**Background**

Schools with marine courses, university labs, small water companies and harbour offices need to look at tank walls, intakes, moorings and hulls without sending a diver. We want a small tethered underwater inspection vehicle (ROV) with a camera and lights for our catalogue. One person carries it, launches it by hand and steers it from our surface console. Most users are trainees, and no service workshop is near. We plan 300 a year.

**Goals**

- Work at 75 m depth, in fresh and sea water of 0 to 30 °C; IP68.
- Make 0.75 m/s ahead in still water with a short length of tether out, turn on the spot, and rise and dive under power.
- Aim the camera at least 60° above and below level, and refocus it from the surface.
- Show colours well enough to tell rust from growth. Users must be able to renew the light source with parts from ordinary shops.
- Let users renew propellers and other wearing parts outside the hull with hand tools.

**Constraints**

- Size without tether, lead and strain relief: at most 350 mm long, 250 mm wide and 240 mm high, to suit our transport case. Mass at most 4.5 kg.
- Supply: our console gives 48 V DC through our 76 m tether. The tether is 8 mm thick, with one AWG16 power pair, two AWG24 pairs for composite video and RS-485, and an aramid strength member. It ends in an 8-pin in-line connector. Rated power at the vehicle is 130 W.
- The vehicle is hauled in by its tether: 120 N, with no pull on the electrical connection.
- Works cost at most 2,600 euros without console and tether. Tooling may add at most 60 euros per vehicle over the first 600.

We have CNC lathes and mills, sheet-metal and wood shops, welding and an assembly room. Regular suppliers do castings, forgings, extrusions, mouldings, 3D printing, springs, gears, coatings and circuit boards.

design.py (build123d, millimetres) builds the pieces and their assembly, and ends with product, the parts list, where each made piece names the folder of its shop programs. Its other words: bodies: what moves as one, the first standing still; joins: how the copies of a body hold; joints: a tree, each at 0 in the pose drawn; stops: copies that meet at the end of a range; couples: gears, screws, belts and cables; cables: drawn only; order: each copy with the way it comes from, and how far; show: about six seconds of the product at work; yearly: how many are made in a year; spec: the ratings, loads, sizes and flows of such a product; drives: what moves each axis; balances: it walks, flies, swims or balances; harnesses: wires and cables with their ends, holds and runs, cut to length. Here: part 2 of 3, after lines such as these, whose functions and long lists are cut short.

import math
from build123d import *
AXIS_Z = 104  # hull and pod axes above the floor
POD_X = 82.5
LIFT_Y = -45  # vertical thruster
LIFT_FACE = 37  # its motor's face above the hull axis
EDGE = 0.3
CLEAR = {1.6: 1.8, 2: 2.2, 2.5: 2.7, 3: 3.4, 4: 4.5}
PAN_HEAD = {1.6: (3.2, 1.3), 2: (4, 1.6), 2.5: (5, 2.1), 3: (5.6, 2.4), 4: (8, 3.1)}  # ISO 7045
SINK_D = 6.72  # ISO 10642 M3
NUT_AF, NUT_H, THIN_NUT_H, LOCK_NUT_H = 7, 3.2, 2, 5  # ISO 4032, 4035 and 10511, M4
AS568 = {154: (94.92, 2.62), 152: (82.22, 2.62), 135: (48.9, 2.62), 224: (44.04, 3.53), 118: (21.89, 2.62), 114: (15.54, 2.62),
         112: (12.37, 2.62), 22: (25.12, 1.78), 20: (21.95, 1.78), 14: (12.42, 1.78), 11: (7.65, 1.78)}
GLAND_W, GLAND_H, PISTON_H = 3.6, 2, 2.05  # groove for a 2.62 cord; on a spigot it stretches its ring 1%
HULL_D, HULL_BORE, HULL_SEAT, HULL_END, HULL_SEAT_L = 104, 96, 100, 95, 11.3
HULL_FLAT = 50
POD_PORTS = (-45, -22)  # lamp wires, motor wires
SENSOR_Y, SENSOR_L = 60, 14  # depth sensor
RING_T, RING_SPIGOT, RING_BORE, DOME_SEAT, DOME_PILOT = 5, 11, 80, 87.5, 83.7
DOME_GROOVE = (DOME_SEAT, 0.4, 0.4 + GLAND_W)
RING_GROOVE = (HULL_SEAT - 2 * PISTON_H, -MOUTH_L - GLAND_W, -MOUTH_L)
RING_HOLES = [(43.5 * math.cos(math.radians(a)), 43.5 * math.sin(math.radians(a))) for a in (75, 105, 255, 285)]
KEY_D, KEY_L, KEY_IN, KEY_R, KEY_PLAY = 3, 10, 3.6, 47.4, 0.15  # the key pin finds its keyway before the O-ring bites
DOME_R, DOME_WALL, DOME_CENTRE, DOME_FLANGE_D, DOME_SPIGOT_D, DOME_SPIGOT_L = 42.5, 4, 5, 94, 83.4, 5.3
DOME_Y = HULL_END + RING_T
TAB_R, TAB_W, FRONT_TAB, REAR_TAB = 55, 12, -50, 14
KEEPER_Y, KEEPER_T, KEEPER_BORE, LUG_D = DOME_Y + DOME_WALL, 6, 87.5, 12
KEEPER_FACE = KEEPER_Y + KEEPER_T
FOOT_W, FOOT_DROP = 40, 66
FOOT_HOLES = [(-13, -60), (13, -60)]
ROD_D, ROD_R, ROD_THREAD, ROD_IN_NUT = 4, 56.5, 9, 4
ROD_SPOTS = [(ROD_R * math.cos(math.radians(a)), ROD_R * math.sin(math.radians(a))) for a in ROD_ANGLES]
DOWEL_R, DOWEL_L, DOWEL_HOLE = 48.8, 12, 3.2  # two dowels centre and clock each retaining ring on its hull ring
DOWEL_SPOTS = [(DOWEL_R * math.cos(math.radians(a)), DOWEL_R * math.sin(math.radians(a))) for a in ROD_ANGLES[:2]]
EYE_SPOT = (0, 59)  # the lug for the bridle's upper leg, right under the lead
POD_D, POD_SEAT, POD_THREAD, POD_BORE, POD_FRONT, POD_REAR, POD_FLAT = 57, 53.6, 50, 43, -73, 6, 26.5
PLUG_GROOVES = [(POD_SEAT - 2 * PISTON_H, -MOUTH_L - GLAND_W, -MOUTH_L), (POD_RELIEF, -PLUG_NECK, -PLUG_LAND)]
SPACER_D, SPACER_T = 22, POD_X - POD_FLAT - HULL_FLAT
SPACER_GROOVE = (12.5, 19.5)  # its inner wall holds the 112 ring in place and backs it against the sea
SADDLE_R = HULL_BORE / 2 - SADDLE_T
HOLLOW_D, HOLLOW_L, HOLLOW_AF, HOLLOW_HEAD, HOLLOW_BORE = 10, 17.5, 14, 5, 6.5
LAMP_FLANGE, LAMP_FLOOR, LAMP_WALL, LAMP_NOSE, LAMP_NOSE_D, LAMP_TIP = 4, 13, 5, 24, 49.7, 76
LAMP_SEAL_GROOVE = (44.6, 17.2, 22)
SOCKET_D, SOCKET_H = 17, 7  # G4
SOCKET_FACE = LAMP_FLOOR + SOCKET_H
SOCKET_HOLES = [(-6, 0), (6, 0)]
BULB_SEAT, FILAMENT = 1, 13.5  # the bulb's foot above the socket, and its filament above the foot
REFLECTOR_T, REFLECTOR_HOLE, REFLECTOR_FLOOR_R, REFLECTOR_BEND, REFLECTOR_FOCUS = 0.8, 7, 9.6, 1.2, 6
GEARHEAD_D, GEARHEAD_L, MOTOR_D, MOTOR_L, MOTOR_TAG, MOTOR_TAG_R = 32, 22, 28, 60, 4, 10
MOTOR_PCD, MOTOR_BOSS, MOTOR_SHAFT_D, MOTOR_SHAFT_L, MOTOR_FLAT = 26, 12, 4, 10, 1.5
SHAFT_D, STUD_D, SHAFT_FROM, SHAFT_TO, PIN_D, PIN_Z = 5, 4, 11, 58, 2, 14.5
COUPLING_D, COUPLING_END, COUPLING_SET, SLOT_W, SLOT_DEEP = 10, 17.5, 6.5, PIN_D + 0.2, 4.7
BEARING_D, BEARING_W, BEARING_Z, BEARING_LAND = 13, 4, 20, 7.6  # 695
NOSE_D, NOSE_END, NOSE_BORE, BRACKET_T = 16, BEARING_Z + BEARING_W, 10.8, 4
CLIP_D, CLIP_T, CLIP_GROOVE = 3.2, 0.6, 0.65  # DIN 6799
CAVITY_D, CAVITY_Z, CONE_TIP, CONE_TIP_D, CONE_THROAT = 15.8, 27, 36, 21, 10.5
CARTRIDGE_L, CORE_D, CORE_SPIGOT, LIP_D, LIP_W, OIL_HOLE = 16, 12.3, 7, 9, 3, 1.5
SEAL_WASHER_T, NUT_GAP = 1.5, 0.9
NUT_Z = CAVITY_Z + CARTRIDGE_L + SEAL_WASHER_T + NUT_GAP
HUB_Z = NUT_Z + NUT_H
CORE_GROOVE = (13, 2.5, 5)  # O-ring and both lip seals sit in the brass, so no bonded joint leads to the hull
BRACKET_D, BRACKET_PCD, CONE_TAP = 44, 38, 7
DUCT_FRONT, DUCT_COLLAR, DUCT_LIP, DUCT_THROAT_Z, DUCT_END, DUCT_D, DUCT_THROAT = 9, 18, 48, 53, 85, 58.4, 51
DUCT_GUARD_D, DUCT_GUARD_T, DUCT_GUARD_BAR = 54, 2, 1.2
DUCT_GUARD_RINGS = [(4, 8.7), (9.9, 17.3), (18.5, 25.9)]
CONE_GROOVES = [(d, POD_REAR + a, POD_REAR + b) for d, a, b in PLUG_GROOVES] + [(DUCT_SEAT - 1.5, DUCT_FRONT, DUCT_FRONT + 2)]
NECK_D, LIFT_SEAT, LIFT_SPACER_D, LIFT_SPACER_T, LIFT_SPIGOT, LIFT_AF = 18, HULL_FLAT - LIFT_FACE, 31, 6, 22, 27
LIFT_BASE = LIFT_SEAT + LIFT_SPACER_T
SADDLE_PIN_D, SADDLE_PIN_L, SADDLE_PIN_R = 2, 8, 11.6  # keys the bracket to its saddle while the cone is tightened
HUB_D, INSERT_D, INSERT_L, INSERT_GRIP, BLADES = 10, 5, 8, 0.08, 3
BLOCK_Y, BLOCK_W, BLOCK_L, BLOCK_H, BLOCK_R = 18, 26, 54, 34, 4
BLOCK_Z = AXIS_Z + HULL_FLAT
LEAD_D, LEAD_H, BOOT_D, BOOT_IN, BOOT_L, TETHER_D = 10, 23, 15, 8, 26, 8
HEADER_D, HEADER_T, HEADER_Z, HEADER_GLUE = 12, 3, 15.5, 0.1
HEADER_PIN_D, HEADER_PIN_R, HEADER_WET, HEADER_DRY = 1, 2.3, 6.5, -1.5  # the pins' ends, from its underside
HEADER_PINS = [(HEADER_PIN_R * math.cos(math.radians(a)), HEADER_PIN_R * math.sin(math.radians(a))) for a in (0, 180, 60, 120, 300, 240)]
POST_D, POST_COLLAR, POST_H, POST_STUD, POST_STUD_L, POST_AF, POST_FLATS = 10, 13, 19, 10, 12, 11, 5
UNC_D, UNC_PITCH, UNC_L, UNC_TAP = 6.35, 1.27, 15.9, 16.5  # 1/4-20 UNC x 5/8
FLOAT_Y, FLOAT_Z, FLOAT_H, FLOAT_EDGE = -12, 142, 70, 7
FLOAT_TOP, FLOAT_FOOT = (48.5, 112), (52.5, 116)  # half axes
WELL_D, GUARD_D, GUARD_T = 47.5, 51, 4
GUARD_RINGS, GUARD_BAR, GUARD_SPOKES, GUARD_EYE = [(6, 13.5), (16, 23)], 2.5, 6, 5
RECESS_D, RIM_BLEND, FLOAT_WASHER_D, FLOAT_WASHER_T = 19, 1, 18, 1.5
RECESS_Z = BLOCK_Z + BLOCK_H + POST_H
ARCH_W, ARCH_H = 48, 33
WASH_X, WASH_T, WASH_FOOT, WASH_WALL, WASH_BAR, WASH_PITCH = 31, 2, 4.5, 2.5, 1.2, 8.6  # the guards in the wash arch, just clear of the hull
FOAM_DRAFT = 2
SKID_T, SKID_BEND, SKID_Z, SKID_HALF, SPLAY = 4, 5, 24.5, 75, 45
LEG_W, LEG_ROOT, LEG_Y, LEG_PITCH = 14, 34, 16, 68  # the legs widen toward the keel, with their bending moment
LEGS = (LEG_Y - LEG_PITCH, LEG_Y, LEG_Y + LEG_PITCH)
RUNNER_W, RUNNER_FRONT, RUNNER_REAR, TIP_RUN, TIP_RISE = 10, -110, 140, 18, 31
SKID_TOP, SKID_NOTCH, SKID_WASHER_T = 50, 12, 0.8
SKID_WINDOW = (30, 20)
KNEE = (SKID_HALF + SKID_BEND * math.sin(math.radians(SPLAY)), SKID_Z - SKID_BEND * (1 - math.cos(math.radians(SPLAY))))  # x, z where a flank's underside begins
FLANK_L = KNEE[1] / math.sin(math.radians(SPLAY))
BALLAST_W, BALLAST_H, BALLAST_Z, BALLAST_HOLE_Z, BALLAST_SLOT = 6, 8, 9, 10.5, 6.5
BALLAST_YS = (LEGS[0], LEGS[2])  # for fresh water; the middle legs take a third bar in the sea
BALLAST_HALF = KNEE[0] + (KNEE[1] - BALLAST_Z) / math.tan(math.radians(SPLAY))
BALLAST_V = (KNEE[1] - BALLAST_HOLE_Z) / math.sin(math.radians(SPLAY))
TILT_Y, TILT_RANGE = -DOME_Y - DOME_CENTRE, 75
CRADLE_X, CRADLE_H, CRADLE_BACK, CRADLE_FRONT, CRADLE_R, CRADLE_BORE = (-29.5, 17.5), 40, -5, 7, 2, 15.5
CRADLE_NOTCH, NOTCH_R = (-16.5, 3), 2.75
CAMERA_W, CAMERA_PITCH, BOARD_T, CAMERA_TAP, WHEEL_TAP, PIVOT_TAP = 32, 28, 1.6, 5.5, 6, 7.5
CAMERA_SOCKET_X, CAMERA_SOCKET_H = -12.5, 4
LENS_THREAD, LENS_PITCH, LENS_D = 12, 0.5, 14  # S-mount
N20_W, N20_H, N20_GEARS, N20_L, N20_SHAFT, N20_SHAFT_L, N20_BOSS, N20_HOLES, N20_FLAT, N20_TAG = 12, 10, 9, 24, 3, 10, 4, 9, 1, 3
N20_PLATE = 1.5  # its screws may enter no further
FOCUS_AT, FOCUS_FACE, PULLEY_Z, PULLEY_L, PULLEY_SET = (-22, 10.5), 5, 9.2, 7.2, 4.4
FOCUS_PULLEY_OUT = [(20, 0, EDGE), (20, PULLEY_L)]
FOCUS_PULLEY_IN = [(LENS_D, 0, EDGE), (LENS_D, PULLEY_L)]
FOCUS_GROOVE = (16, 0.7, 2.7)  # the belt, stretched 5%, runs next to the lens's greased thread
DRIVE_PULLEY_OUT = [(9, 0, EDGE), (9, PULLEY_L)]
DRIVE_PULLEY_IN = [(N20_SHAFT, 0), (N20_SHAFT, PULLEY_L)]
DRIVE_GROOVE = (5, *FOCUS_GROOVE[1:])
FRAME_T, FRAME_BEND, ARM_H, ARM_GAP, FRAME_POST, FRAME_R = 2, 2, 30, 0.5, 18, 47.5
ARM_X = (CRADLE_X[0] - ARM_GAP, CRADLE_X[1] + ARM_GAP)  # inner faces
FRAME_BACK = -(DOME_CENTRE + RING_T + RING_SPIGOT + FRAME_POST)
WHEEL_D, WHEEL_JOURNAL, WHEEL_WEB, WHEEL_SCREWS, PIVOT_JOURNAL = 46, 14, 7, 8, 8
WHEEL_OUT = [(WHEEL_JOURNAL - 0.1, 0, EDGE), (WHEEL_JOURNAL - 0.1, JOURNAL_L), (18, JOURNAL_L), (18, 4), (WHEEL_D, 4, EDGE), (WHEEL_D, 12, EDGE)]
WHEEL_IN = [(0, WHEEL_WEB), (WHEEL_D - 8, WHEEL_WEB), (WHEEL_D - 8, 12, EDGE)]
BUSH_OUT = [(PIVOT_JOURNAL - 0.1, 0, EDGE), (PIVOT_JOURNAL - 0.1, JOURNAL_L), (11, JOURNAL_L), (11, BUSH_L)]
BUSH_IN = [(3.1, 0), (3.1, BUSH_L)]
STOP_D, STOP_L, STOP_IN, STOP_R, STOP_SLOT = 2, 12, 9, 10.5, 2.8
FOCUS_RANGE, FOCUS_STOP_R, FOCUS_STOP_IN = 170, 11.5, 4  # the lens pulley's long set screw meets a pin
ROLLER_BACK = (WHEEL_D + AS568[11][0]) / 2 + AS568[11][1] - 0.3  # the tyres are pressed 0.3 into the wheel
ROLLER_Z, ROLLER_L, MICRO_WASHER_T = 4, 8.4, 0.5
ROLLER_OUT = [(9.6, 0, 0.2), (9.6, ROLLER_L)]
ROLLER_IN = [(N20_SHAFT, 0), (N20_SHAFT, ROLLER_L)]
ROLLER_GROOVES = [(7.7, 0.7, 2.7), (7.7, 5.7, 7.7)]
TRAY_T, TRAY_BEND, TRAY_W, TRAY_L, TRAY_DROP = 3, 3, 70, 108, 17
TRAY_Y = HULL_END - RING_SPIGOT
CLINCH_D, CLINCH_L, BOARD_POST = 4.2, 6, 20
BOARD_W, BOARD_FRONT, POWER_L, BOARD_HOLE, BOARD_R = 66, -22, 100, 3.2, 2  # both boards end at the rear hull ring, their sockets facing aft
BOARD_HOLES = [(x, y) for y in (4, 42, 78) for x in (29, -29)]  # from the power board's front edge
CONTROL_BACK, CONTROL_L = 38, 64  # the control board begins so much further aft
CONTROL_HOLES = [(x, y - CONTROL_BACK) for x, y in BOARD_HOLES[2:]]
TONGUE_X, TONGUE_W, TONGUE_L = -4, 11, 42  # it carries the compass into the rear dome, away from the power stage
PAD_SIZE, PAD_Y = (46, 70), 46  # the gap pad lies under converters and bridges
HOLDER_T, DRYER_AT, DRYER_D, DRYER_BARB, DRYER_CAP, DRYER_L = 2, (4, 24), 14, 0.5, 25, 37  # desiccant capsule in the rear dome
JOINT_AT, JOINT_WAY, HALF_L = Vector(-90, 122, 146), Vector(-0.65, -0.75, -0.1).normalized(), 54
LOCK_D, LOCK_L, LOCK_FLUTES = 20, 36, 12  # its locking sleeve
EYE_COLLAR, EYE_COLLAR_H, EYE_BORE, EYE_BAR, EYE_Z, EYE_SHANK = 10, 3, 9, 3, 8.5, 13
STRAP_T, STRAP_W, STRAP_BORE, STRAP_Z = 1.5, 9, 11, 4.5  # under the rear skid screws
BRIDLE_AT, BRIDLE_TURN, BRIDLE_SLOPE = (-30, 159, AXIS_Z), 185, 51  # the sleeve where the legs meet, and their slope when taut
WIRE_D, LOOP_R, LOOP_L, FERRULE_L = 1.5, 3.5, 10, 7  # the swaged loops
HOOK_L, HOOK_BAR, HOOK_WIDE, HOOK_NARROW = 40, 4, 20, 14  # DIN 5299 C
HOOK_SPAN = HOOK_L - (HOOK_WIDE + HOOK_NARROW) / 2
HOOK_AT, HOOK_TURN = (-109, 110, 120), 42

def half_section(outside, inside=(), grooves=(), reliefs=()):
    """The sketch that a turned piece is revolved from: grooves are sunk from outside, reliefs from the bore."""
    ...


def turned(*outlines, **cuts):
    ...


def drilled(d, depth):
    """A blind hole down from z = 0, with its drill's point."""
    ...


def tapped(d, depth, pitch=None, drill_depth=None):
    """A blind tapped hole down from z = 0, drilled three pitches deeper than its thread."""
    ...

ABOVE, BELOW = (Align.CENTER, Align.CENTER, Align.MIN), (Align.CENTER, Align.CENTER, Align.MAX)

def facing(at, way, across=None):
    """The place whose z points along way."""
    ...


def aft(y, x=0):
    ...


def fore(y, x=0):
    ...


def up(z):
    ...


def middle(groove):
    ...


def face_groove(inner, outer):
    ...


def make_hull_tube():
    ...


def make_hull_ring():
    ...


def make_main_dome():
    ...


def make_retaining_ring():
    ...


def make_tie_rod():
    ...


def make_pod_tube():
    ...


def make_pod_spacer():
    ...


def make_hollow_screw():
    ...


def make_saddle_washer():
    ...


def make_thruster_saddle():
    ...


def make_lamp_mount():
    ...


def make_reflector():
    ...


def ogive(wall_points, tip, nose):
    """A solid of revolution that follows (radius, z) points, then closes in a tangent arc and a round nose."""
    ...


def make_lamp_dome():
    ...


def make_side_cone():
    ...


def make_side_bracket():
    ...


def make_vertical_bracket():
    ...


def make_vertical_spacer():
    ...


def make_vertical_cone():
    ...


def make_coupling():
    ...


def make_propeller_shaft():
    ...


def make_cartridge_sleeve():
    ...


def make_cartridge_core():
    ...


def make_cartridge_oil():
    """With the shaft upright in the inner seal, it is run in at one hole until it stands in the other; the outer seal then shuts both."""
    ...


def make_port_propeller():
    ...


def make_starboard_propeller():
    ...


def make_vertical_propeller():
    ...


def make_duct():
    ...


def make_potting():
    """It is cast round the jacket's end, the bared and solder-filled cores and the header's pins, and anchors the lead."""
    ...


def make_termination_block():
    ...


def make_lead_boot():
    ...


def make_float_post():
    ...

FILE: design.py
def float_hollows():
    """What the underside of the float leaves free: hull, wash arch, termination block, post, lead and the front lug"""
    lean = math.tan(math.radians(FOAM_DRAFT))
    lead_z = BLOCK_Z + LEAD_H - FLOAT_Z
    pocket_h = BLOCK_Z + BLOCK_H + 1 - FLOAT_Z
    with BuildPart() as hollows:
        with BuildSketch(Plane.XZ):
            with Locations((0, AXIS_Z - FLOAT_Z)):
                Circle(HULL_D / 2)
        extrude(amount=200, both=True)
        with BuildSketch(Plane.YZ) as arch:
            with Locations((LIFT_Y, 0)):
                Trapezoid(ARCH_W, ARCH_H, 90 - 2 * FOAM_DRAFT, align=(Align.CENTER, Align.MIN))
            fillet(arch.vertices().group_by(Axis.Y)[-1], 14)
        extrude(amount=100, both=True)
        with BuildSketch():
            with Locations((0, BLOCK_Y + BOOT_L / 2)):
                RectangleRounded(BLOCK_W + 5, BLOCK_L + BOOT_L + 5, BLOCK_R + 2)
        extrude(amount=pocket_h, taper=FOAM_DRAFT)
        with BuildSketch(Plane.XZ.offset(-BLOCK_Y)) as channel:
            Trapezoid(LEAD_D + 7, lead_z + 7, 90 - FOAM_DRAFT, align=(Align.CENTER, Align.MIN))
            fillet(channel.vertices().group_by(Axis.Y)[-1], 6)
        extrude(amount=-180)
        with BuildSketch():
            with Locations((0, -KEEPER_Y - KEEPER_T / 2)):
                RectangleRounded(LUG_D + 10, KEEPER_T + 5, 2)
        extrude(amount=AXIS_Z + EYE_SPOT[1] + LUG_D / 2 + 1 - FLOAT_Z, taper=FOAM_DRAFT)
        for d, height in ((POST_D, RECESS_Z - FLOAT_Z), (POST_COLLAR, pocket_h + POST_FLATS)):
            Cone(d / 2 + 0.2 + lean * height, d / 2 + 0.2, height, align=ABOVE)
    return hollows.part


def float_blank():
    """The float with what its top shows: thruster well, guard seat and screw recess."""
    with BuildPart() as blank:
        for z, axes in ((0, FLOAT_FOOT), (FLOAT_H, FLOAT_TOP)):
            with BuildSketch(Plane((0, FLOAT_Y, z))):
                Ellipse(*axes)
        loft()
        fillet(blank.edges().sort_by(Axis.Z)[-1], FLOAT_EDGE)
        with Locations((0, LIFT_Y, FLOAT_H)):
            Cone(WELL_D / 2 - 1.1, WELL_D / 2, FLOAT_H - 10, align=BELOW, mode=Mode.SUBTRACT)
            Cone(GUARD_D / 2 + 0.1, GUARD_D / 2 + 0.2, GUARD_T, align=BELOW, mode=Mode.SUBTRACT)
        with Locations((0, 0, FLOAT_H)):
            Cone(RECESS_D / 2 - 0.2, RECESS_D / 2, FLOAT_Z + FLOAT_H - RECESS_Z, align=BELOW, mode=Mode.SUBTRACT)
        fillet([rim.edge() for rim in blank.faces().filter_by(Plane.XY).sort_by(Axis.Z)[-1].inner_wires()], RIM_BLEND)
    return blank.part


def make_float():
    with BuildPart() as block:
        add(float_blank())
        add(float_hollows(), mode=Mode.SUBTRACT)
    return block.part


def guard_outline(d=GUARD_D, rings=GUARD_RINGS, bar=GUARD_BAR):
    with BuildSketch() as guard:
        Circle(d / 2)
        for inner, outer in reversed(rings):
            Circle(outer, mode=Mode.SUBTRACT)
            Circle(inner)
        with PolarLocations(d / 4 - 0.5, GUARD_SPOKES, 90):
            Rectangle(d / 2 - 1, bar)
        Circle(GUARD_EYE / 2, mode=Mode.SUBTRACT)
    return guard.sketch


def make_guard():
    with BuildPart() as guard:
        extrude(guard_outline(), GUARD_T)
    return guard.part


def make_duct_guard():
    with BuildPart() as guard:
        extrude(guard_outline(DUCT_GUARD_D, DUCT_GUARD_RINGS, DUCT_GUARD_BAR), DUCT_GUARD_T)
    return guard.part


def wash_arch(wall=0):
    """The section of the float's wash arch, less a wall and a little play at the sides."""
    with BuildSketch() as arch:
        Trapezoid(ARCH_W - 2 * (wall + 0.1), ARCH_H - wall, 90 - 2 * FOAM_DRAFT, align=(Align.CENTER, Align.MIN))
        fillet(arch.vertices().group_by(Axis.Y)[-1], 14 - wall)
    return arch.sketch


def wash_guard_outline():
    with BuildSketch() as guard:
        add(wash_arch())
        add(wash_arch(WASH_WALL), mode=Mode.SUBTRACT)
        with Locations((0, WASH_FOOT)):
            Rectangle(ARCH_W - 2 * WASH_WALL, WASH_WALL, align=(Align.CENTER, Align.MIN))
        with GridLocations(WASH_PITCH, 0, 4, 1):
            Rectangle(WASH_BAR, ARCH_H - 2, align=(Align.CENTER, Align.MIN))
        Rectangle(ARCH_W, WASH_FOOT, align=(Align.CENTER, Align.MIN), mode=Mode.SUBTRACT)
    return guard.sketch


def make_wash_guard():
    with BuildPart() as guard:
        extrude(wash_guard_outline(), WASH_T)
    return guard.part


# Skid

def bend(at, along, start, radius, thickness, width, angle):
    """A bend of sheet about the line through at: it begins in the direction start from that line and turns right-handed about along."""
    with BuildPart() as knee:
        with BuildSketch(Plane(at, start, Vector(start).cross(Vector(along)))):
            with Locations((radius + thickness / 2, 0)):
                Rectangle(thickness, width)
        revolve(axis=Axis(at, along), revolution_arc=angle)
    return knee.part


def skid_deck():
    edge = [(SKID_HALF, LEG_W / 2), (FOOT_W / 2, LEG_ROOT / 2), (-FOOT_W / 2, LEG_ROOT / 2), (-SKID_HALF, LEG_W / 2)]
    with BuildSketch() as deck:
        Rectangle(FOOT_W, 2 * (KEEPER_FACE - SKID_BEND))
        with Locations([(0, y) for y in LEGS]):
            Polygon(*edge, *[(-x, -y) for x, y in edge], align=None)
        fillet([v for v in deck.vertices() if abs(v.X) < FOOT_W and abs(v.Y) < KEEPER_Y], 4)
        with Locations((0, LEG_Y)), GridLocations(0, LEG_PITCH, 1, 2):
            SlotOverall(*SKID_WINDOW, rotation=90, mode=Mode.SUBTRACT)
    return deck.sketch


def skid_flank():
    """A runner with its three legs and upturned tips; x runs down the slope from the bend."""
    top, tip = FLANK_L - RUNNER_W, FLANK_L - TIP_RISE
    with BuildSketch() as flank:
        Polygon((FLANK_L, RUNNER_FRONT), (FLANK_L, RUNNER_REAR), (tip + 3, RUNNER_REAR + TIP_RUN), (tip, RUNNER_REAR + TIP_RUN - 5), (top, RUNNER_REAR - 5),
                (top, RUNNER_FRONT + 5), (tip, RUNNER_FRONT - TIP_RUN + 5), (tip + 3, RUNNER_FRONT - TIP_RUN), align=None)
        fillet([v for v in flank.vertices() if v.X > top - 1], 10)
        fillet([v for v in flank.vertices() if v.X < tip + 4], 2)
        with Locations([(0, y) for y in LEGS]):
            Rectangle(FLANK_L - 1, LEG_W, align=(Align.MIN, Align.CENTER))
        fillet([v for v in flank.vertices() if abs(v.X - top) < 0.01 and LEGS[0] - LEG_W < v.Y < LEGS[2] + LEG_W], 4)
        with Locations([(BALLAST_V, y) for y in LEGS]):
            SlotOverall(BALLAST_SLOT, CLEAR[4], mode=Mode.SUBTRACT)
    return flank.sketch


def skid_flange():
    """An end flange; y is the height above its bend."""
    foot = SKID_Z + SKID_T + SKID_BEND
    with BuildSketch() as flange:
        Rectangle(FOOT_W, SKID_TOP - foot, align=(Align.CENTER, Align.MIN))
        fillet(flange.vertices().group_by(Axis.Y)[-1], 3)
        with Locations((0, AXIS_Z - foot)):
            with Locations(FOOT_HOLES):
                Circle(CLEAR[4] / 2, mode=Mode.SUBTRACT)
            with Locations((0, SKID_NOTCH / 2 - ROD_R)):
                SlotCenterToCenter(SKID_NOTCH, SKID_NOTCH, rotation=90, mode=Mode.SUBTRACT)
    return flange.sketch


def flank_plane(side):
    c, s = math.cos(math.radians(SPLAY)), math.sin(math.radians(SPLAY))
    return Plane((side * KNEE[0], 0, KNEE[1]), (side * c, 0, -s), (side * s, 0, c))


def make_skid():
    with BuildPart() as side:
        extrude(flank_plane(1) * skid_flank(), SKID_T, flank_plane(1).z_dir)
        for y in LEGS:
            add(bend((SKID_HALF, y, SKID_Z - SKID_BEND), (0, 1, 0), (0, 0, 1), SKID_BEND, SKID_T, LEG_W, SPLAY))
    foot = SKID_Z + SKID_T + SKID_BEND
    with BuildPart() as end:
        extrude(Pos(0, -KEEPER_FACE, foot) * (Plane.XZ * skid_flange()), SKID_T, (0, -1, 0))
        add(bend((0, SKID_BEND - KEEPER_FACE, foot), (-1, 0, 0), (0, 0, -1), SKID_BEND, SKID_T, FOOT_W, 90))
    with BuildPart() as skid:
        extrude(up(SKID_Z) * skid_deck(), SKID_T)
        add([side.part, side.part.mirror(Plane.YZ), end.part, end.part.mirror(Plane.XZ)])
    return skid.part


def ballast_hole(side):
    return up(-BALLAST_Z) * flank_plane(side).location * Pos(BALLAST_V, 0)


def make_ballast_bar():
    with BuildPart() as bar:
        with BuildSketch(Plane.XZ):
            Trapezoid(2 * BALLAST_HALF + BALLAST_H / math.tan(math.radians(SPLAY)), BALLAST_H, SPLAY)
        extrude(amount=BALLAST_W / 2, both=True)
        with Locations(ballast_hole(1), ballast_hole(-1)):
            Hole(4 / 2)
    return bar.part


# Camera head and boards

def frame_base():
    with BuildSketch() as base:
        Rectangle(ARM_H, 2 * FRAME_R + 2)
        Circle(FRAME_R, mode=Mode.INTERSECT)
        fillet(base.vertices(), 2)
        with Locations((sum(ARM_X) / 2, 0)):
            Rectangle(ARM_X[1] - ARM_X[0] - 2 * FRAME_BEND, ARM_H)
        with Locations(RING_HOLES):
            Circle(CLEAR[3] / 2, mode=Mode.SUBTRACT)
    return base.sketch


def frame_arm(driven, stock=0):
    """An arm with the tilt axis at the origin and x forward; the driven one carries the tilt motor and the stop slot."""
    with BuildSketch() as arm:
        Circle(ARM_H / 2)
        Rectangle(-FRAME_BACK - FRAME_BEND, ARM_H, align=(Align.MAX, Align.CENTER))
        Circle(((WHEEL_JOURNAL if driven else PIVOT_JOURNAL) - stock) / 2, mode=Mode.SUBTRACT)
        if driven:
            SlotArc(Edge.make_circle(STOP_R, start_angle=90 - TILT_RANGE + 1.7, end_angle=90 + TILT_RANGE - 1.7), STOP_SLOT, mode=Mode.SUBTRACT)
            with Locations((-ROLLER_BACK, 0)):
                Circle((N20_BOSS + 0.1 - stock) / 2, mode=Mode.SUBTRACT)
                with GridLocations(0, N20_HOLES, 1, 2):
                    Circle(CLEAR[1.6] / 2, mode=Mode.SUBTRACT)
    return arm.sketch


def make_camera_frame():
    with BuildPart() as frame:
        extrude(up(FRAME_BACK) * frame_base(), FRAME_T, (0, 0, -1))
        for x, side in zip(ARM_X, (-1, 1)):
            add(bend((x - side * FRAME_BEND, 0, FRAME_BACK + FRAME_BEND), (0, -side, 0), (0, 0, -1), FRAME_BEND, FRAME_T, ARM_H, 90))
            extrude(Plane((x, 0, 0), (0, 0, 1), (-1, 0, 0)) * frame_arm(side > 0), FRAME_T, (side, 0, 0))
    return frame.part


def cradle_outline():
    with BuildSketch() as outline:
        with Locations((sum(CRADLE_X) / 2, 0)):
            RectangleRounded(CRADLE_X[1] - CRADLE_X[0], CRADLE_H, CRADLE_R)
    return outline.sketch


def cradle_notch():
    with BuildSketch() as notch:
        with Locations(CRADLE_NOTCH):
            RectangleRounded(17, 21, NOTCH_R, align=(Align.MAX, Align.MIN))
    return notch.sketch


def make_camera_cradle():
    with BuildPart() as cradle:
        extrude(up(CRADLE_BACK) * cradle_outline(), CRADLE_FRONT - CRADLE_BACK)
        extrude(up(CRADLE_BACK) * cradle_notch(), FOCUS_FACE - CRADLE_BACK, mode=Mode.SUBTRACT)
        Hole(CRADLE_BORE / 2)
        with Locations(FOCUS_AT):
            Hole(N20_BOSS / 2 + 0.1)
            with GridLocations(0, N20_HOLES, 1, 2):
                Hole(CLEAR[1.6] / 2)
        with Locations(facing((0, 0, CRADLE_BACK), (0, 0, -1))), GridLocations(CAMERA_PITCH, CAMERA_PITCH, 2, 2):
            add(tapped(2, CAMERA_TAP), mode=Mode.SUBTRACT)
        with Locations(facing((CRADLE_X[0], 0, 0), (-1, 0, 0))):
            add(tapped(3, PIVOT_TAP), mode=Mode.SUBTRACT)
        with Locations(facing((CRADLE_X[1], 0, 0), (1, 0, 0))):
            with GridLocations(WHEEL_SCREWS, 0, 2, 1):
                add(tapped(2.5, WHEEL_TAP), mode=Mode.SUBTRACT)
            with Locations((STOP_R, 0)):
                add(drilled(STOP_D - 0.05, STOP_IN), mode=Mode.SUBTRACT)
        with Locations((0, -FOCUS_STOP_R, CRADLE_FRONT)):
            add(drilled(STOP_D - 0.05, FOCUS_STOP_IN), mode=Mode.SUBTRACT)
    return cradle.part


def make_tilt_wheel():
    with BuildPart() as wheel:
        revolve(half_section(WHEEL_OUT, WHEEL_IN), Axis.Z)
        with GridLocations(WHEEL_SCREWS, 0, 2, 1):
            Hole(CLEAR[2.5] / 2)
    return wheel.part


def make_pivot_bush():
    return turned(BUSH_OUT, BUSH_IN)


def pulley(outside, inside, grooves, set_z):
    with BuildPart() as wheel:
        revolve(half_section(outside, inside, grooves), Axis.Z)
        with Locations(facing((0, 0, set_z), (0, 1, 0))):
            Cylinder(2 / 2, outside[0][0], align=ABOVE, mode=Mode.SUBTRACT)
    return wheel.part


def make_tilt_roller():
    return pulley(ROLLER_OUT, ROLLER_IN, ROLLER_GROOVES, ROLLER_L / 2)


def make_lens_pulley():
    return pulley(FOCUS_PULLEY_OUT, FOCUS_PULLEY_IN, [FOCUS_GROOVE], PULLEY_SET)


def make_focus_pulley():
    return pulley(DRIVE_PULLEY_OUT, DRIVE_PULLEY_IN, [DRIVE_GROOVE], PULLEY_SET)


def tray_deck():
    """y = 0 is the face that seats on the rear hull ring."""
    with BuildSketch() as deck:
        with Locations((0, -TRAY_L)):
            Rectangle(TRAY_W, TRAY_L - TRAY_T - TRAY_BEND, align=(Align.CENTER, Align.MIN))
        fillet(deck.vertices().group_by(Axis.Y)[0], 4)
    return deck.sketch


def tray_flange():
    """The origin is the hull's axis."""
    with BuildSketch() as flange:
        Circle(FRAME_R)
        with Locations((0, -TRAY_DROP - TRAY_T - TRAY_BEND)):
            Rectangle(TRAY_W, FRAME_R, align=(Align.CENTER, Align.MAX), mode=Mode.INTERSECT)
        with Locations(RING_HOLES[2:]):
            Circle(CLEAR[3] / 2, mode=Mode.SUBTRACT)
    return flange.sketch


def make_board_tray():
    with BuildPart() as tray:
        extrude(up(-TRAY_DROP) * tray_deck(), TRAY_T, (0, 0, -1))
        with Locations((0, BOARD_FRONT - TRAY_Y)), Locations(BOARD_HOLES):
            Hole(CLINCH_D / 2)
        add(bend((0, -TRAY_T - TRAY_BEND, -TRAY_DROP - TRAY_T - TRAY_BEND), (-1, 0, 0), (0, 0, 1), TRAY_BEND, TRAY_T, TRAY_W, 90))
        extrude(Plane.XZ * tray_flange(), TRAY_T, (0, -1, 0))
    return tray.part


def holder_outline():
    with BuildSketch() as holder:
        Circle(FRAME_R)
        with Locations((0, RING_BORE / 2 - 4)):
            Rectangle(ARM_H + 2, FRAME_R, align=(Align.CENTER, Align.MIN), mode=Mode.INTERSECT)
        fillet(holder.vertices(), 2)
        with Locations(DRYER_AT):
            Circle(DRYER_D / 2 + 3)
            Rectangle(DRYER_D, DRYER_D, align=(Align.CENTER, Align.MIN))
            Circle(DRYER_D / 2, mode=Mode.SUBTRACT)
        with Locations(RING_HOLES[:2]):
            Circle(CLEAR[3] / 2, mode=Mode.SUBTRACT)
    return holder.sketch


def make_desiccant_holder():
    with BuildPart() as holder:
        extrude(holder_outline(), HOLDER_T)
    return holder.part


def power_outline():
    with BuildSketch() as outline:
        RectangleRounded(BOARD_W, POWER_L, BOARD_R, align=(Align.CENTER, Align.MIN))
    return outline.sketch


def control_outline():
    with BuildSketch() as outline:
        Rectangle(BOARD_W, CONTROL_L, align=(Align.CENTER, Align.MIN))
        with Locations((TONGUE_X, CONTROL_L)):
            Rectangle(TONGUE_W, TONGUE_L, align=(Align.CENTER, Align.MIN))
        fillet(outline.vertices(), BOARD_R)
    return outline.sketch


def board(outline, holes):
    with BuildPart() as laminate:
        extrude(outline, BOARD_T)
        with Locations(holes):
            Hole(BOARD_HOLE / 2)
    return laminate.part


def make_power_board():
    return board(power_outline(), BOARD_HOLES)

def make_control_board():
    return board(control_outline(), CONTROL_HOLES)


# Bought units

def make_gearmotor():
    with BuildPart() as motor:
        revolve(half_section([(10, -MOTOR_L - 2), (10, -MOTOR_L), (MOTOR_D, -MOTOR_L, 1), (MOTOR_D, -GEARHEAD_L), (GEARHEAD_D, -GEARHEAD_L, 0.5), (GEARHEAD_D, 0, 0.5),
                              (MOTOR_BOSS - 0.04, 0), (MOTOR_BOSS - 0.04, 1.5, EDGE)], [(0, -8), (MOTOR_SHAFT_D + 0.06, -8), (MOTOR_SHAFT_D + 0.06, 1.5)]), Axis.Z)
        with PolarLocations(MOTOR_PCD / 2, 4, 45):
            Hole(3 / 2, 5)
        with Locations((0, 0, -MOTOR_L)), GridLocations(0, 2 * MOTOR_TAG_R, 1, 2):
            Box(2.8, 0.5, MOTOR_TAG, align=BELOW)
    return motor.part


def flat_shaft(d, inside, length, flat):
    with BuildPart() as shaft:
        revolve(half_section([(d, -inside), (d, length, EDGE)]), Axis.Z)
        with Locations((0, flat, 2)):
            Box(d, d, length, align=(Align.CENTER, Align.MIN, Align.MIN), mode=Mode.SUBTRACT)
    return shaft.part


def make_gearmotor_shaft():
    return flat_shaft(MOTOR_SHAFT_D, 8, MOTOR_SHAFT_L, MOTOR_FLAT)


def make_micro_motor():
    with BuildPart() as motor:
        Box(N20_W, N20_H, N20_PLATE, align=BELOW)
        with Locations((0, 0, -N20_GEARS)):
            Box(N20_W, N20_H, 1, align=ABOVE)
            with Locations((4.9, -3.9), (-4.9, 3.9)):
                Cylinder(1, N20_GEARS, align=ABOVE)  # posts between the plates
            with Locations((-1.8, -1.8)):
                Cylinder(2.9, 4, align=ABOVE)  # a middle gear
        Cylinder(N20_BOSS / 2, 0.8, align=ABOVE)
        with BuildSketch(Plane.XY.offset(-N20_GEARS)):
            Circle(N20_W / 2)
            Rectangle(N20_W + 1, N20_H, mode=Mode.INTERSECT)
        extrude(amount=N20_GEARS - N20_L)
        with Locations((0, 0, -N20_L)):
            Cylinder(2.5, 1, align=BELOW)
            with GridLocations(8, 0, 2, 1):
                Box(0.4, 1.8, N20_TAG, align=BELOW)
        Hole(N20_SHAFT / 2 + 0.03, N20_PLATE)
        with GridLocations(N20_HOLES, 0, 2, 1):
            Hole(1.6 / 2, N20_PLATE)
    return motor.part


def make_micro_motor_shaft():
    with BuildPart() as shaft:
        with Locations((0, 0, -4.5)):
            Cylinder(N20_SHAFT / 2, N20_SHAFT_L + 4.5, align=ABOVE)
        with Locations((0, N20_FLAT, 1)):
            Box(N20_SHAFT, N20_SHAFT, N20_SHAFT_L, align=(Align.CENTER, Align.MIN, Align.MIN), mode=Mode.SUBTRACT)
        with BuildSketch(Plane.XY.offset(-4.5)):
            Circle(3.3)
            with PolarLocations(3.5, 22):
                Rectangle(0.9, 0.5)  # teeth of the last gear
        extrude(amount=2.8)
    return shaft.part


def make_camera():
    holder = CRADLE_FRONT - CRADLE_BACK
    with BuildPart() as camera:
        Box(CAMERA_W, CAMERA_W, BOARD_T, align=BELOW)
        with GridLocations(CAMERA_PITCH, CAMERA_PITCH, 2, 2):
            Hole(CLEAR[2] / 2)
        revolve(half_section([(15, 0), (15, holder, EDGE)], [(LENS_THREAD, 0), (LENS_THREAD, holder)]), Axis.Z)
        Box(7, 7, 1.5, align=ABOVE)  # image sensor
        with Locations((5, 0, -BOARD_T)):
            Box(10, 10, 1.2, align=BELOW)  # signal processor
        with Locations((CAMERA_SOCKET_X, 0, -BOARD_T)):
            Box(3.4, 6, CAMERA_SOCKET_H, align=BELOW)  # socket
    return camera.part


def make_lens():
    return turned([(LENS_THREAD, 0, EDGE), (LENS_THREAD, 8.5), (LENS_D - 0.04, 8.5), (LENS_D - 0.04, 18, 0.5)], [(0, 17.6), (8, 16.6), (11, 18)])


def make_lamp_socket():
    with BuildPart() as socket:
        Cylinder(SOCKET_D / 2, SOCKET_H, align=ABOVE)
        with Locations(SOCKET_HOLES):
            Hole(CLEAR[2.5] / 2)
        with Locations((0, 0, SOCKET_H)), GridLocations(0, 4, 1, 2):
            Hole(0.35, 6.5)
    return socket.part


def make_bulb():
    with BuildPart() as bulb:
        Box(3, 8, 7, align=ABOVE)
        add(ogive([(3, 6), (4.5, 8), (4.5, 16)], 23, 1.5))
        with GridLocations(0, 4, 1, 2):
            Cylinder(0.35, 6, align=BELOW)
    return bulb.part


def make_depth_sensor():
    with BuildPart() as sensor:
        revolve(half_section([(HOLLOW_D, -SENSOR_L, 0.7), (HOLLOW_D, 0), (SPACER_D, 0, EDGE), (SPACER_D, 7, 1)], [(0, 4), (4, 4), (4, 7)]), Axis.Z)
        add(face_groove(*SPACER_GROOVE), mode=Mode.SUBTRACT)
    return sensor.part


def make_desiccant():
    neck, catch = DRYER_D - 0.2, -HOLDER_T - 0.2
    with BuildPart() as capsule:
        revolve(half_section([(neck - 0.6, -7), (DRYER_D + 2 * DRYER_BARB, catch - 0.6), (neck, catch), (neck, 0), (DRYER_D + 2, 0), (DRYER_D + 2, DRYER_CAP), (DRYER_D + 4, DRYER_CAP), (DRYER_D + 4, DRYER_L, 1)],
                             [(neck - 2, -7), (neck - 2, 6), (0, 6)]), Axis.Z)
        with Locations((0, 0, 6)), PolarLocations(0, 2, 0, 180):  # four barbed fingers
            Box(2 * DRYER_D, 2, 14, align=BELOW, mode=Mode.SUBTRACT)
        with Locations((0, 0, DRYER_CAP)), PolarLocations(DRYER_D / 2 + 2, 2, 70):  # grooves along the cap
            Cylinder(0.7, DRYER_L, align=ABOVE, mode=Mode.SUBTRACT)
    return capsule.part


def make_gap_pad():
    with BuildPart() as pad:
        Box(*PAD_SIZE, CLINCH_L - TRAY_T, align=BELOW)
    return pad.part


def make_header():
    with BuildPart() as header:
        revolve(half_section([(HEADER_D, 0, EDGE), (HEADER_D, HEADER_T, EDGE)]), Axis.Z)
        with Locations([(x, y, HEADER_DRY) for x, y in HEADER_PINS]):
            Cylinder(HEADER_PIN_D / 2, HEADER_WET - HEADER_DRY, align=ABOVE)
    return header.part


def make_lead_plug():
    return turned([(13, -HALF_L), (18, 4 - HALF_L), (18, 16 - HALF_L), (14, 18 - HALF_L), (17, 24 - HALF_L), (17, 0), (14, 0), (14, 10, 0.7)])


def make_tether_socket():
    with BuildPart() as socket:
        revolve(half_section([(LOCK_D, 0, 1), (LOCK_D, LOCK_L), (12, HALF_L)], [(14, 0), (14, 11), (0, 11)], [(LOCK_D - 2, LOCK_L - 9, LOCK_L - 8)]), Axis.Z)
        with BuildSketch():
            with PolarLocations(LOCK_D / 2 + 0.7, LOCK_FLUTES, 15):
                Circle(1.5)
        extrude(amount=LOCK_L - 12, mode=Mode.SUBTRACT)
    return socket.part


def make_strain_eye():
    with BuildPart() as eye:
        revolve(half_section([(4, -EYE_SHANK, 0.5), (4, 0), (EYE_COLLAR, 0), (EYE_COLLAR, EYE_COLLAR_H, 0.5)]), Axis.Z)
        with Locations(facing((0, 0, EYE_Z), (0, 1, 0))):
            Torus((EYE_BORE + EYE_BAR) / 2, EYE_BAR / 2)
    return eye.part


def make_eye_strap():
    r = (STRAP_BORE + EYE_BAR) / 2
    with BuildPart() as strap:
        with BuildLine(Plane.XZ) as bow:
            Line((r, 0), (r, STRAP_Z))
            CenterArc((0, STRAP_Z), r, 0, 180)
            Line((-r, STRAP_Z), (-r, 0))
        with BuildSketch():
            with Locations((r, 0)):
                Circle(EYE_BAR / 2)
        sweep(path=bow.wire())
        with BuildSketch():  # the two feet
            SlotCenterToCenter(math.dist(*FOOT_HOLES), STRAP_W)
            Rectangle(STRAP_BORE - 1, STRAP_W, mode=Mode.SUBTRACT)
            with GridLocations(math.dist(*FOOT_HOLES), 0, 2, 1):
                Circle(CLEAR[4] / 2, mode=Mode.SUBTRACT)
        extrude(amount=STRAP_T)
    return strap.part


def make_ferrule():
    with BuildPart() as ferrule:
        with BuildSketch(Plane.YZ):
            SlotOverall(5.4, 3.4)
        extrude(amount=FERRULE_L)
    return ferrule.part


def round_loop(big, small, span, cord):
    """A closed loop of round section about two centres: radius big at the origin, radius small on +x."""
    c = (big - small) / span
    s = math.sqrt(1 - c * c)
    with BuildPart() as loop:
        with BuildLine() as path:
            first = Line((big * c, -big * s), (span + small * c, -small * s))
            ThreePointArc(first @ 1, (span + small, 0), (span + small * c, small * s))
            back = Line((span + small * c, small * s), (big * c, big * s))
            ThreePointArc(back @ 1, (-big, 0), first @ 0)
        with BuildSketch(Plane(first @ 0, (0, 0, 1), first % 0)):
            Circle(cord / 2)
        sweep(path=path.wire())
    return loop.part


def make_rope_loop():
    """The rope leaves along +x."""
    with BuildPart() as loop:
        add(round_loop(LOOP_R, 0.9, LOOP_L + 2, WIRE_D))
        add(Pos(LOOP_L, 0) * make_ferrule())
    return loop.part


def make_snap_hook():
    """The narrow end lies on +x; the gate is drawn shut"""
    return round_loop((HOOK_WIDE - HOOK_BAR) / 2, (HOOK_NARROW - HOOK_BAR) / 2, HOOK_SPAN, HOOK_BAR)


def make_o_ring(dash, stretched_to=0):
    bore, cord = AS568[dash]
    with BuildPart() as ring:
        Torus((max(bore, stretched_to) + cord) / 2, cord / 2)
    return ring.part


def make_focus_belt():
    """The 022 O-ring, stretched round both pulleys; the motor lies on +x."""
    cord = AS568[22][1]
    return round_loop((FOCUS_GROOVE[0] + cord) / 2, (DRIVE_GROOVE[0] + cord) / 2, math.hypot(*FOCUS_AT), cord)


def make_washer(bore, outside, thickness):
    return turned([(outside, 0), (outside, thickness)], [(bore, 0), (bore, thickness)])


def make_insert():
    return turned([(INSERT_D, -INSERT_L), (INSERT_D, 0)], [(4, -INSERT_L), (4, 0)])


def make_bearing_outer():
    return turned([(BEARING_D, 0, EDGE), (BEARING_D, BEARING_W, EDGE)], [(BEARING_LAND + 0.4, 0), (BEARING_LAND + 0.4, BEARING_W)])


def make_lip_seal():
    """A cup that opens toward the pressure, on +z."""
    case, lip = LIP_D + 0.08, SHAFT_D - 0.06
    with BuildPart() as seal:
        revolve(half_section([(case, 0, EDGE), (case, LIP_W)], [(SHAFT_D + 0.4, 0), (lip, LIP_W - 1), (lip, LIP_W - 0.6), (SHAFT_D + 0.4, LIP_W)]), Axis.Z)
        revolve(half_section([(LIP_D - 1, 1), (LIP_D - 1, LIP_W)], [(SHAFT_D + 1, 1), (SHAFT_D + 1, LIP_W)]), Axis.Z, mode=Mode.SUBTRACT)
    return seal.part


def make_e_clip():
    with BuildPart() as clip:
        with BuildSketch():
            Circle(3.5)
            Circle(CLIP_D / 2, mode=Mode.SUBTRACT)
            Rectangle(4, 2.7, align=(Align.MIN, Align.CENTER), mode=Mode.SUBTRACT)
        extrude(amount=CLIP_T)
    return clip.part


def make_pin(d, length):
    return turned([(d, 0, d / 10), (d, length, d / 10)])


def make_nut(d, across, height):
    with BuildPart() as nut:
        with BuildSketch():
            RegularPolygon(across / 2, 6, major_radius=False)
        extrude(amount=height)
        revolve(half_section([(across * 0.98, 0), (across * 1.2, across / 15), (across * 1.2, height - across / 15), (across * 0.98, height)], [(d, 0), (d, height)]), Axis.Z, mode=Mode.INTERSECT)
    return nut.part


def make_lock_nut():
    with BuildPart() as nut:
        add(make_nut(4, NUT_AF, NUT_H))
        revolve(half_section([(6.6, NUT_H), (6.6, LOCK_NUT_H, 0.5)], [(4, NUT_H), (4, LOCK_NUT_H)]), Axis.Z)
    return nut.part


def make_acorn_nut():
    with BuildPart() as nut:
        add(make_nut(4, NUT_AF, NUT_H))
        add(ogive([(3.3, NUT_H), (3.3, 4.6)], 8, 3))
        Hole(4 / 2, 4.8)
    return nut.part


def make_pan_screw(d, length):
    head, high = PAN_HEAD[d]
    with BuildPart() as screw:
        revolve(half_section([(d, -length, d / 8), (d, 0), (head, 0), (head, high)]), Axis.Z)
        fillet(screw.edges().sort_by(Axis.Z)[-1], high / 2)
        with Locations((0, 0, high)), PolarLocations(0, 2, 0, 180):
            Box(head / 2, d / 5, high / 2, align=BELOW, mode=Mode.SUBTRACT)
    return screw.part


def socket_screw(outline, key, depth):
    with BuildPart() as screw:
        revolve(half_section(outline), Axis.Z)
        with BuildSketch(Plane.XY.offset(outline[-1][1])):
            RegularPolygon(key / 2, 6, major_radius=False)
        extrude(amount=-depth, mode=Mode.SUBTRACT)
    return screw.part


def make_cap_screw():
    return socket_screw([(3, -10, 0.35), (3, 0), (5.5, 0), (5.5, 3, EDGE)], 2.5, 1.6)


def make_sunk_screw():
    return socket_screw([(3, -8, EDGE), (3, (3 - SINK_D) / 2), (SINK_D, 0)], 2, 1.3)


def make_set_screw(d, length=3):
    return socket_screw([(d, -length, d / 8), (d, 0)], {2: 0.9, 3: 1.5}[d], 1.2)


def make_float_screw():
    with BuildPart() as screw:
        with BuildSketch(Plane.XZ):
            with BuildLine():
                Polyline((0, 3.6), (0, -UNC_L), (UNC_D / 2 - 0.8, -UNC_L), (UNC_D / 2, 0.8 - UNC_L), (UNC_D / 2, 0), (7.25, 0), (7.25, 0.8))
                TangentArc((0, 3.6), (7.25, 0.8), tangent=(1, 0))
            make_face()
        revolve(axis=Axis.Z)
        with Locations((0, 0, 1.6)):
            Box(16, 1.8, 3, align=ABOVE, mode=Mode.SUBTRACT)
    return screw.part


def make_thumb_screw():
    with BuildPart() as screw:
        revolve(half_section([(4, -10, 0.5), (4, 0), (11, 0, 0.5), (11, 10, 0.5)]), Axis.Z)
        with PolarLocations(7, 6):
            Cylinder(2, 10, align=ABOVE, mode=Mode.SUBTRACT)
    return screw.part


def make_standoff(length):
    with BuildPart() as standoff:
        with BuildSketch():
            RegularPolygon(5.5 / 2, 6, major_radius=False)
        extrude(amount=length)
        Cylinder(3 / 2, 6, align=BELOW)
        with Locations((0, 0, length)):
            Hole(3 / 2, 6)
    return standoff.part


# Places
HULL_ENDS = [fore(-HULL_END), aft(HULL_END)]
KEEPERS = [fore(-KEEPER_Y), aft(KEEPER_Y)]
SIDES = [aft(0, POD_X), aft(0, -POD_X)]  # port, starboard
LIFT = Pos(0, LIFT_Y, AXIS_Z + LIFT_FACE)
WASH = [facing((side * WASH_X, LIFT_Y, FLOAT_Z), (side, 0, 0), (0, side, 0)) for side in (1, -1)]
THRUSTERS = [*SIDES, LIFT]
LAMPS = [fore(POD_FRONT, POD_X), fore(POD_FRONT, -POD_X)]
POD_JOINTS = [facing((0, y, AXIS_Z), (side, 0, 0), (0, 0, 1)) for side in (1, -1) for y in POD_PORTS]
PORTS = [*POD_JOINTS, Pos(0, BLOCK_Y, AXIS_Z)]
BLOCK = Pos(0, BLOCK_Y, BLOCK_Z)
HEADER = BLOCK * up(HEADER_Z)
SENSOR = Pos(0, SENSOR_Y, AXIS_Z)
HEAD = fore(TILT_Y)
WHEEL = HEAD * facing((CRADLE_X[1], 0, 0), (1, 0, 0))
PIVOT = HEAD * facing((CRADLE_X[0], 0, 0), (-1, 0, 0))
TILT_MOTOR = HEAD * facing((ARM_X[1], 0, -ROLLER_BACK), (1, 0, 0))
FOCUS_MOTOR = HEAD * Pos(*FOCUS_AT, FOCUS_FACE) * Rot(0, 0, 90)
MICRO_SEATS = [p * s for p in (TILT_MOTOR * up(FRAME_T), FOCUS_MOTOR * up(CRADLE_FRONT - FOCUS_FACE)) for s in GridLocations(N20_HOLES, 0, 2, 1)]
POSTS = [Pos(x, BOARD_FRONT + y) for x, y in BOARD_HOLES]
CONNECTOR = Plane(JOINT_AT, z_dir=JOINT_WAY).location
FEET = [p * Pos(*s, KEEPER_T + SKID_T + SKID_WASHER_T) for p in KEEPERS for s in FOOT_HOLES]
OVER = Rot(180, 0, 0)
EYE = KEEPERS[1] * Pos(*EYE_SPOT, KEEPER_T)
STRAP = KEEPERS[1] * Pos(0, FOOT_HOLES[0][1], KEEPER_T + SKID_T + SKID_WASHER_T)
BRIDLE = Pos(BRIDLE_AT) * Rot(0, 0, BRIDLE_TURN) * Rot(90, 0, 0)
HOOK = Pos(HOOK_AT) * Rot(0, 0, HOOK_TURN)


def hung(ring, bore, bar, angle, dip=0):
    """A rope's loop round the bar of a level ring, drawn away from its centre at this angle, and downward by dip."""
    return ring * Rot(0, 0, angle) * Pos((bore + bar) / 2, 0) * Rot(0, dip, 0) * Pos(LOOP_R - (WIRE_D + bar) / 2, 0) * Rot(90, 0, 0)


LOOPS = [hung(Pos((EYE * up(EYE_Z)).position), EYE_BORE, EYE_BAR, 95, 45), hung(HOOK * Pos(HOOK_SPAN, 0), HOOK_NARROW - 2 * HOOK_BAR, HOOK_BAR, 0),
         hung(HOOK, HOOK_WIDE - 2 * HOOK_BAR, HOOK_BAR, 180), hung(Pos((STRAP * up(STRAP_Z)).position), STRAP_BORE, EYE_BAR, 95, -45)]


def set_place(r, z, length=3):
    """A set screw whose tip bears at radius r."""
    return facing((0, r + length, z), (0, 1, 0))


if __name__ == "__main__":
    def copies(piece, places):
        return [place * piece for place in places]

    assembly = Compound(children=[
        aft(0) * make_hull_tube(),  # Hull tube-1
        *copies(make_hull_ring(), HULL_ENDS),  # Hull ring
        *copies(make_pin(KEY_D, KEY_L), [p * Pos(KEY_R, 0, KEY_IN - RING_SPIGOT - KEY_L) for p in HULL_ENDS]),  # Key pin
        *copies(make_pin(KEY_D, DOWEL_L), [p * Pos(*s, RING_T - KEY_IN) for p in HULL_ENDS for s in DOWEL_SPOTS]),  # Ring dowel
        *copies(make_o_ring(154, RING_GROOVE[0]), [p * middle(RING_GROOVE) for p in HULL_ENDS]),  # Hull O-ring
        *copies(make_o_ring(152, DOME_SPIGOT_D - 0.6), [p * middle(DOME_GROOVE) for p in HULL_ENDS]),  # Dome O-ring
        *copies(make_main_dome(), [fore(-DOME_Y) * Rot(0, 0, FRONT_TAB), aft(DOME_Y) * Rot(0, 0, REAR_TAB)]),  # Main dome
        *copies(make_retaining_ring(), KEEPERS),  # Retaining ring
        *copies(make_tie_rod(), [aft(-KEEPER_FACE - ROD_IN_NUT) * Pos(*s) for s in ROD_SPOTS]),  # Tie rod
        *copies(make_nut(4, NUT_AF, THIN_NUT_H), [aft(KEEPER_FACE) * Pos(*s) for s in ROD_SPOTS]),  # Jam nut
        *copies(make_acorn_nut(), [p * Pos(*s) for p in (fore(-KEEPER_FACE), aft(KEEPER_FACE + THIN_NUT_H)) for s in ROD_SPOTS]),  # Acorn nut
        SENSOR * up(HULL_FLAT) * make_depth_sensor(),  # Depth sensor-1
        SENSOR * up(HULL_FLAT + GLAND_H / 2) * make_o_ring(112),  # Sensor O-ring-1
        SENSOR * up(SADDLE_R) * OVER * make_nut(HOLLOW_D, 16, 5),  # Sensor nut-1

        *copies(make_pod_tube(), [SIDES[0], SIDES[1] * Rot(0, 0, 180)]),  # Pod tube
        *copies(make_pod_spacer(), [p * up(HULL_FLAT) for p in POD_JOINTS]),  # Pod spacer
        *copies(make_o_ring(112), [p * up(HULL_FLAT + z) for z in (GLAND_H / 2, SPACER_T - GLAND_H / 2) for p in POD_JOINTS]),  # Spacer O-ring
        *copies(make_saddle_washer(), [p * up(SADDLE_R) for p in (*PORTS, SENSOR)]),  # Saddle washer
        *copies(make_hollow_screw(), [p * up(SADDLE_R) * OVER for p in PORTS]),  # Hollow screw
        *copies(make_lamp_mount(), LAMPS),  # Lamp mount
        *copies(make_o_ring(135, PLUG_GROOVES[0][0]), [p * middle(PLUG_GROOVES[0]) for p in LAMPS] + [p * middle(CONE_GROOVES[0]) for p in SIDES]),  # Pod O-ring
        *copies(make_o_ring(224, LAMP_SEAL_GROOVE[0]), [p * middle(LAMP_SEAL_GROOVE) for p in LAMPS]),  # Lamp O-ring
        *copies(make_reflector(), [p * up(SOCKET_FACE) for p in LAMPS]),  # Reflector
        *copies(make_lamp_socket(), [p * up(LAMP_FLOOR) for p in LAMPS]),  # Lamp socket
        *copies(make_pan_screw(2.5, 12), [p * Pos(*s, SOCKET_FACE + REFLECTOR_T) for p in LAMPS for s in SOCKET_HOLES]),  # Socket screw
        *copies(make_bulb(), [p * up(SOCKET_FACE + BULB_SEAT) for p in LAMPS]),  # Bulb
        *copies(make_lamp_dome(), LAMPS),  # Lamp dome

        *copies(make_gearmotor(), THRUSTERS),  # Gearmotor
        *copies(make_gearmotor_shaft(), THRUSTERS),  # Gearmotor shaft
        *copies(make_coupling(), THRUSTERS),  # Coupling
        *copies(make_set_screw(3), [p * set_place(MOTOR_FLAT, COUPLING_SET) for p in THRUSTERS]),  # Coupling screw
        *copies(make_side_bracket(), SIDES),  # Side bracket
        *copies(make_sunk_screw(), [p * up(BRACKET_T) * s for p in THRUSTERS for s in PolarLocations(MOTOR_PCD / 2, 4, 45)]),  # Motor screw
        *copies(make_propeller_shaft(), THRUSTERS),  # Propeller shaft
        *copies(make_pin(PIN_D, COUPLING_D), [p * facing((-COUPLING_D / 2, 0, PIN_Z), (1, 0, 0)) for p in THRUSTERS]),  # Drive pin
        *copies(make_washer(SHAFT_D, BEARING_LAND, BEARING_W), [p * up(BEARING_Z) for p in THRUSTERS]),  # Bearing inner ring
        *copies(make_bearing_outer(), [p * up(BEARING_Z) for p in THRUSTERS]),  # Bearing outer ring
        *copies(make_e_clip(), [p * up(z) for z in (BEARING_Z - CLIP_T, NOSE_END) for p in THRUSTERS]),  # E-clip
        *copies(make_side_cone(), SIDES),  # Side cone
        *copies(make_cap_screw(), [p * s * OVER for p in SIDES for s in PolarLocations(BRACKET_PCD / 2, 4)]),  # Bracket screw
        *copies(make_cartridge_sleeve(), [p * up(CAVITY_Z) for p in THRUSTERS]),  # Cartridge sleeve
        *copies(make_cartridge_core(), [p * up(CAVITY_Z) for p in THRUSTERS]),  # Cartridge core
        *copies(make_o_ring(14), [p * up(CAVITY_Z) * middle(CORE_GROOVE) for p in THRUSTERS]),  # Cartridge O-ring
        *copies(make_cartridge_oil(), [p * up(CAVITY_Z) for p in THRUSTERS]),  # Cartridge oil
        *copies(make_lip_seal(), [p * up(CAVITY_Z + z) for z in (0, CARTRIDGE_L - LIP_W) for p in THRUSTERS]),  # Lip seal
        *copies(make_washer(5.3, 10, SEAL_WASHER_T), [p * up(CAVITY_Z + CARTRIDGE_L) for p in THRUSTERS]),  # Seal washer
        *copies(make_nut(STUD_D, NUT_AF, NUT_H), [p * up(NUT_Z) for p in THRUSTERS]),  # Propeller nut
        *copies(make_insert(), [p * up(HUB_Z) * OVER for p in THRUSTERS]),  # Hub insert
        SIDES[0] * up(HUB_Z) * make_port_propeller(),  # Port propeller-1
        SIDES[1] * up(HUB_Z) * make_starboard_propeller(),  # Starboard propeller-1
        *copies(make_duct(), SIDES),  # Duct
        *copies(make_duct_guard(), [p * up(DUCT_END - DUCT_GUARD_T) for p in SIDES]),  # Duct guard
        LIFT * make_vertical_bracket(),  # Vertical bracket-1
        LIFT * Pos(0, SADDLE_PIN_R) * make_pin(SADDLE_PIN_D, SADDLE_PIN_L),  # Saddle pin-1
        LIFT * up(BRACKET_T) * make_thruster_saddle(),  # Thruster saddle-1
        LIFT * up(LIFT_SEAT) * make_vertical_spacer(),  # Vertical spacer-1
        LIFT * up(LIFT_SEAT + GLAND_H / 2) * make_o_ring(118),  # Vertical spacer O-ring-1
        LIFT * up(LIFT_BASE - 0.7) * make_o_ring(20),  # Vertical cone O-ring-1
        LIFT * make_vertical_cone(),  # Vertical cone-1
        LIFT * up(HUB_Z) * make_vertical_propeller(),  # Vertical propeller-1

        BLOCK * make_termination_block(),  # Termination block-1
        BLOCK * up(GLAND_H / 2) * make_o_ring(114),  # Block O-ring-1
        BLOCK * facing((0, BLOCK_L / 2, LEAD_H), (0, 1, 0)) * make_lead_boot(),  # Lead boot-1
        HEADER * make_header(),  # Header-1
        BLOCK * make_potting(),  # Potting-1
        CONNECTOR * make_lead_plug(),  # Lead plug-1
        CONNECTOR * make_tether_socket(),  # Tether socket-1
        EYE * make_strain_eye(),  # Strain eye-1
        EYE * up(-KEEPER_T) * OVER * make_lock_nut(),  # Eye nut-1
        STRAP * make_eye_strap(),  # Eye strap-1
        *copies(make_rope_loop(), LOOPS),  # Rope loop
        BRIDLE * make_ferrule(),  # Bridle sleeve-1
        HOOK * make_snap_hook(),  # Snap hook-1
        up(BLOCK_Z + BLOCK_H) * make_float_post(),  # Float post-1
        up(FLOAT_Z) * make_float(),  # Float-1
        Pos(0, LIFT_Y, FLOAT_Z + FLOAT_H - GUARD_T) * make_guard(),  # Guard-1
        *copies(make_wash_guard(), WASH),  # Wash guard
        up(RECESS_Z) * make_washer(6.8, FLOAT_WASHER_D, FLOAT_WASHER_T),  # Float washer-1
        up(RECESS_Z + FLOAT_WASHER_T) * Rot(0, 0, -30) * make_float_screw(),  # Float screw-1

        Location() * make_skid(),  # Skid-1
        *copies(make_pan_screw(4, 10), FEET[:2]),  # Skid screw
        *copies(make_pan_screw(4, 12), [p * up(STRAP_T) for p in FEET[2:]]),  # Strap screw
        *copies(make_washer(4.3, 9, SKID_WASHER_T), [p * up(-SKID_WASHER_T) for p in FEET]),  # Skid washer
        *copies(make_ballast_bar(), [Pos(0, y, BALLAST_Z) for y in BALLAST_YS]),  # Ballast bar
        *copies(make_thumb_screw(), [Pos(0, y, BALLAST_Z) * ballast_hole(side) * up(SKID_T) for side in (1, -1) for y in BALLAST_YS]),  # Thumb screw

        *copies(make_standoff(FRAME_POST), [HEAD * Pos(*s, FRAME_BACK + FRAME_POST) * OVER for s in RING_HOLES]),  # Camera standoff
        HEAD * make_camera_frame(),  # Camera frame-1
        *copies(make_pan_screw(3, 6), [HEAD * Pos(*s, FRAME_BACK - FRAME_T) * OVER for s in RING_HOLES]),  # Frame screw
        HEAD * make_camera_cradle(),  # Camera cradle-1
        HEAD * up(CRADLE_BACK) * make_camera(),  # Camera-1
        *copies(make_pan_screw(2, 6), [HEAD * up(CRADLE_BACK - BOARD_T) * s * OVER for s in GridLocations(CAMERA_PITCH, CAMERA_PITCH, 2, 2)]),  # Camera screw
        HEAD * make_lens(),  # Lens-1
        HEAD * up(PULLEY_Z) * make_lens_pulley(),  # Lens pulley-1
        FOCUS_MOTOR * up(PULLEY_Z - FOCUS_FACE) * make_focus_pulley(),  # Focus pulley-1
        HEAD * up(PULLEY_Z) * middle(FOCUS_GROOVE) * Rot(0, 0, math.degrees(math.atan2(FOCUS_AT[1], FOCUS_AT[0]))) * make_focus_belt(),  # Focus belt-1
        *copies(make_micro_motor(), [TILT_MOTOR, FOCUS_MOTOR]),  # Micro motor
        *copies(make_micro_motor_shaft(), [TILT_MOTOR, FOCUS_MOTOR]),  # Micro motor shaft
        *copies(make_washer(1.7, 4, MICRO_WASHER_T), MICRO_SEATS),  # Micro washer
        *copies(make_pan_screw(1.6, 4), [p * up(MICRO_WASHER_T) for p in MICRO_SEATS]),  # Micro screw
        *copies(make_set_screw(2), [TILT_MOTOR * set_place(N20_FLAT, ROLLER_Z + ROLLER_L / 2), FOCUS_MOTOR * set_place(N20_FLAT, PULLEY_Z - FOCUS_FACE + PULLEY_SET)]),  # Pulley screw
        HEAD * set_place(LENS_D / 2 - 0.02, PULLEY_Z + PULLEY_SET, 6) * make_set_screw(2, 6),  # Lens screw-1
        WHEEL * make_tilt_wheel(),  # Tilt wheel-1
        *copies(make_pan_screw(2.5, 12), [WHEEL * up(WHEEL_WEB) * s for s in GridLocations(WHEEL_SCREWS, 0, 2, 1)]),  # Wheel screw
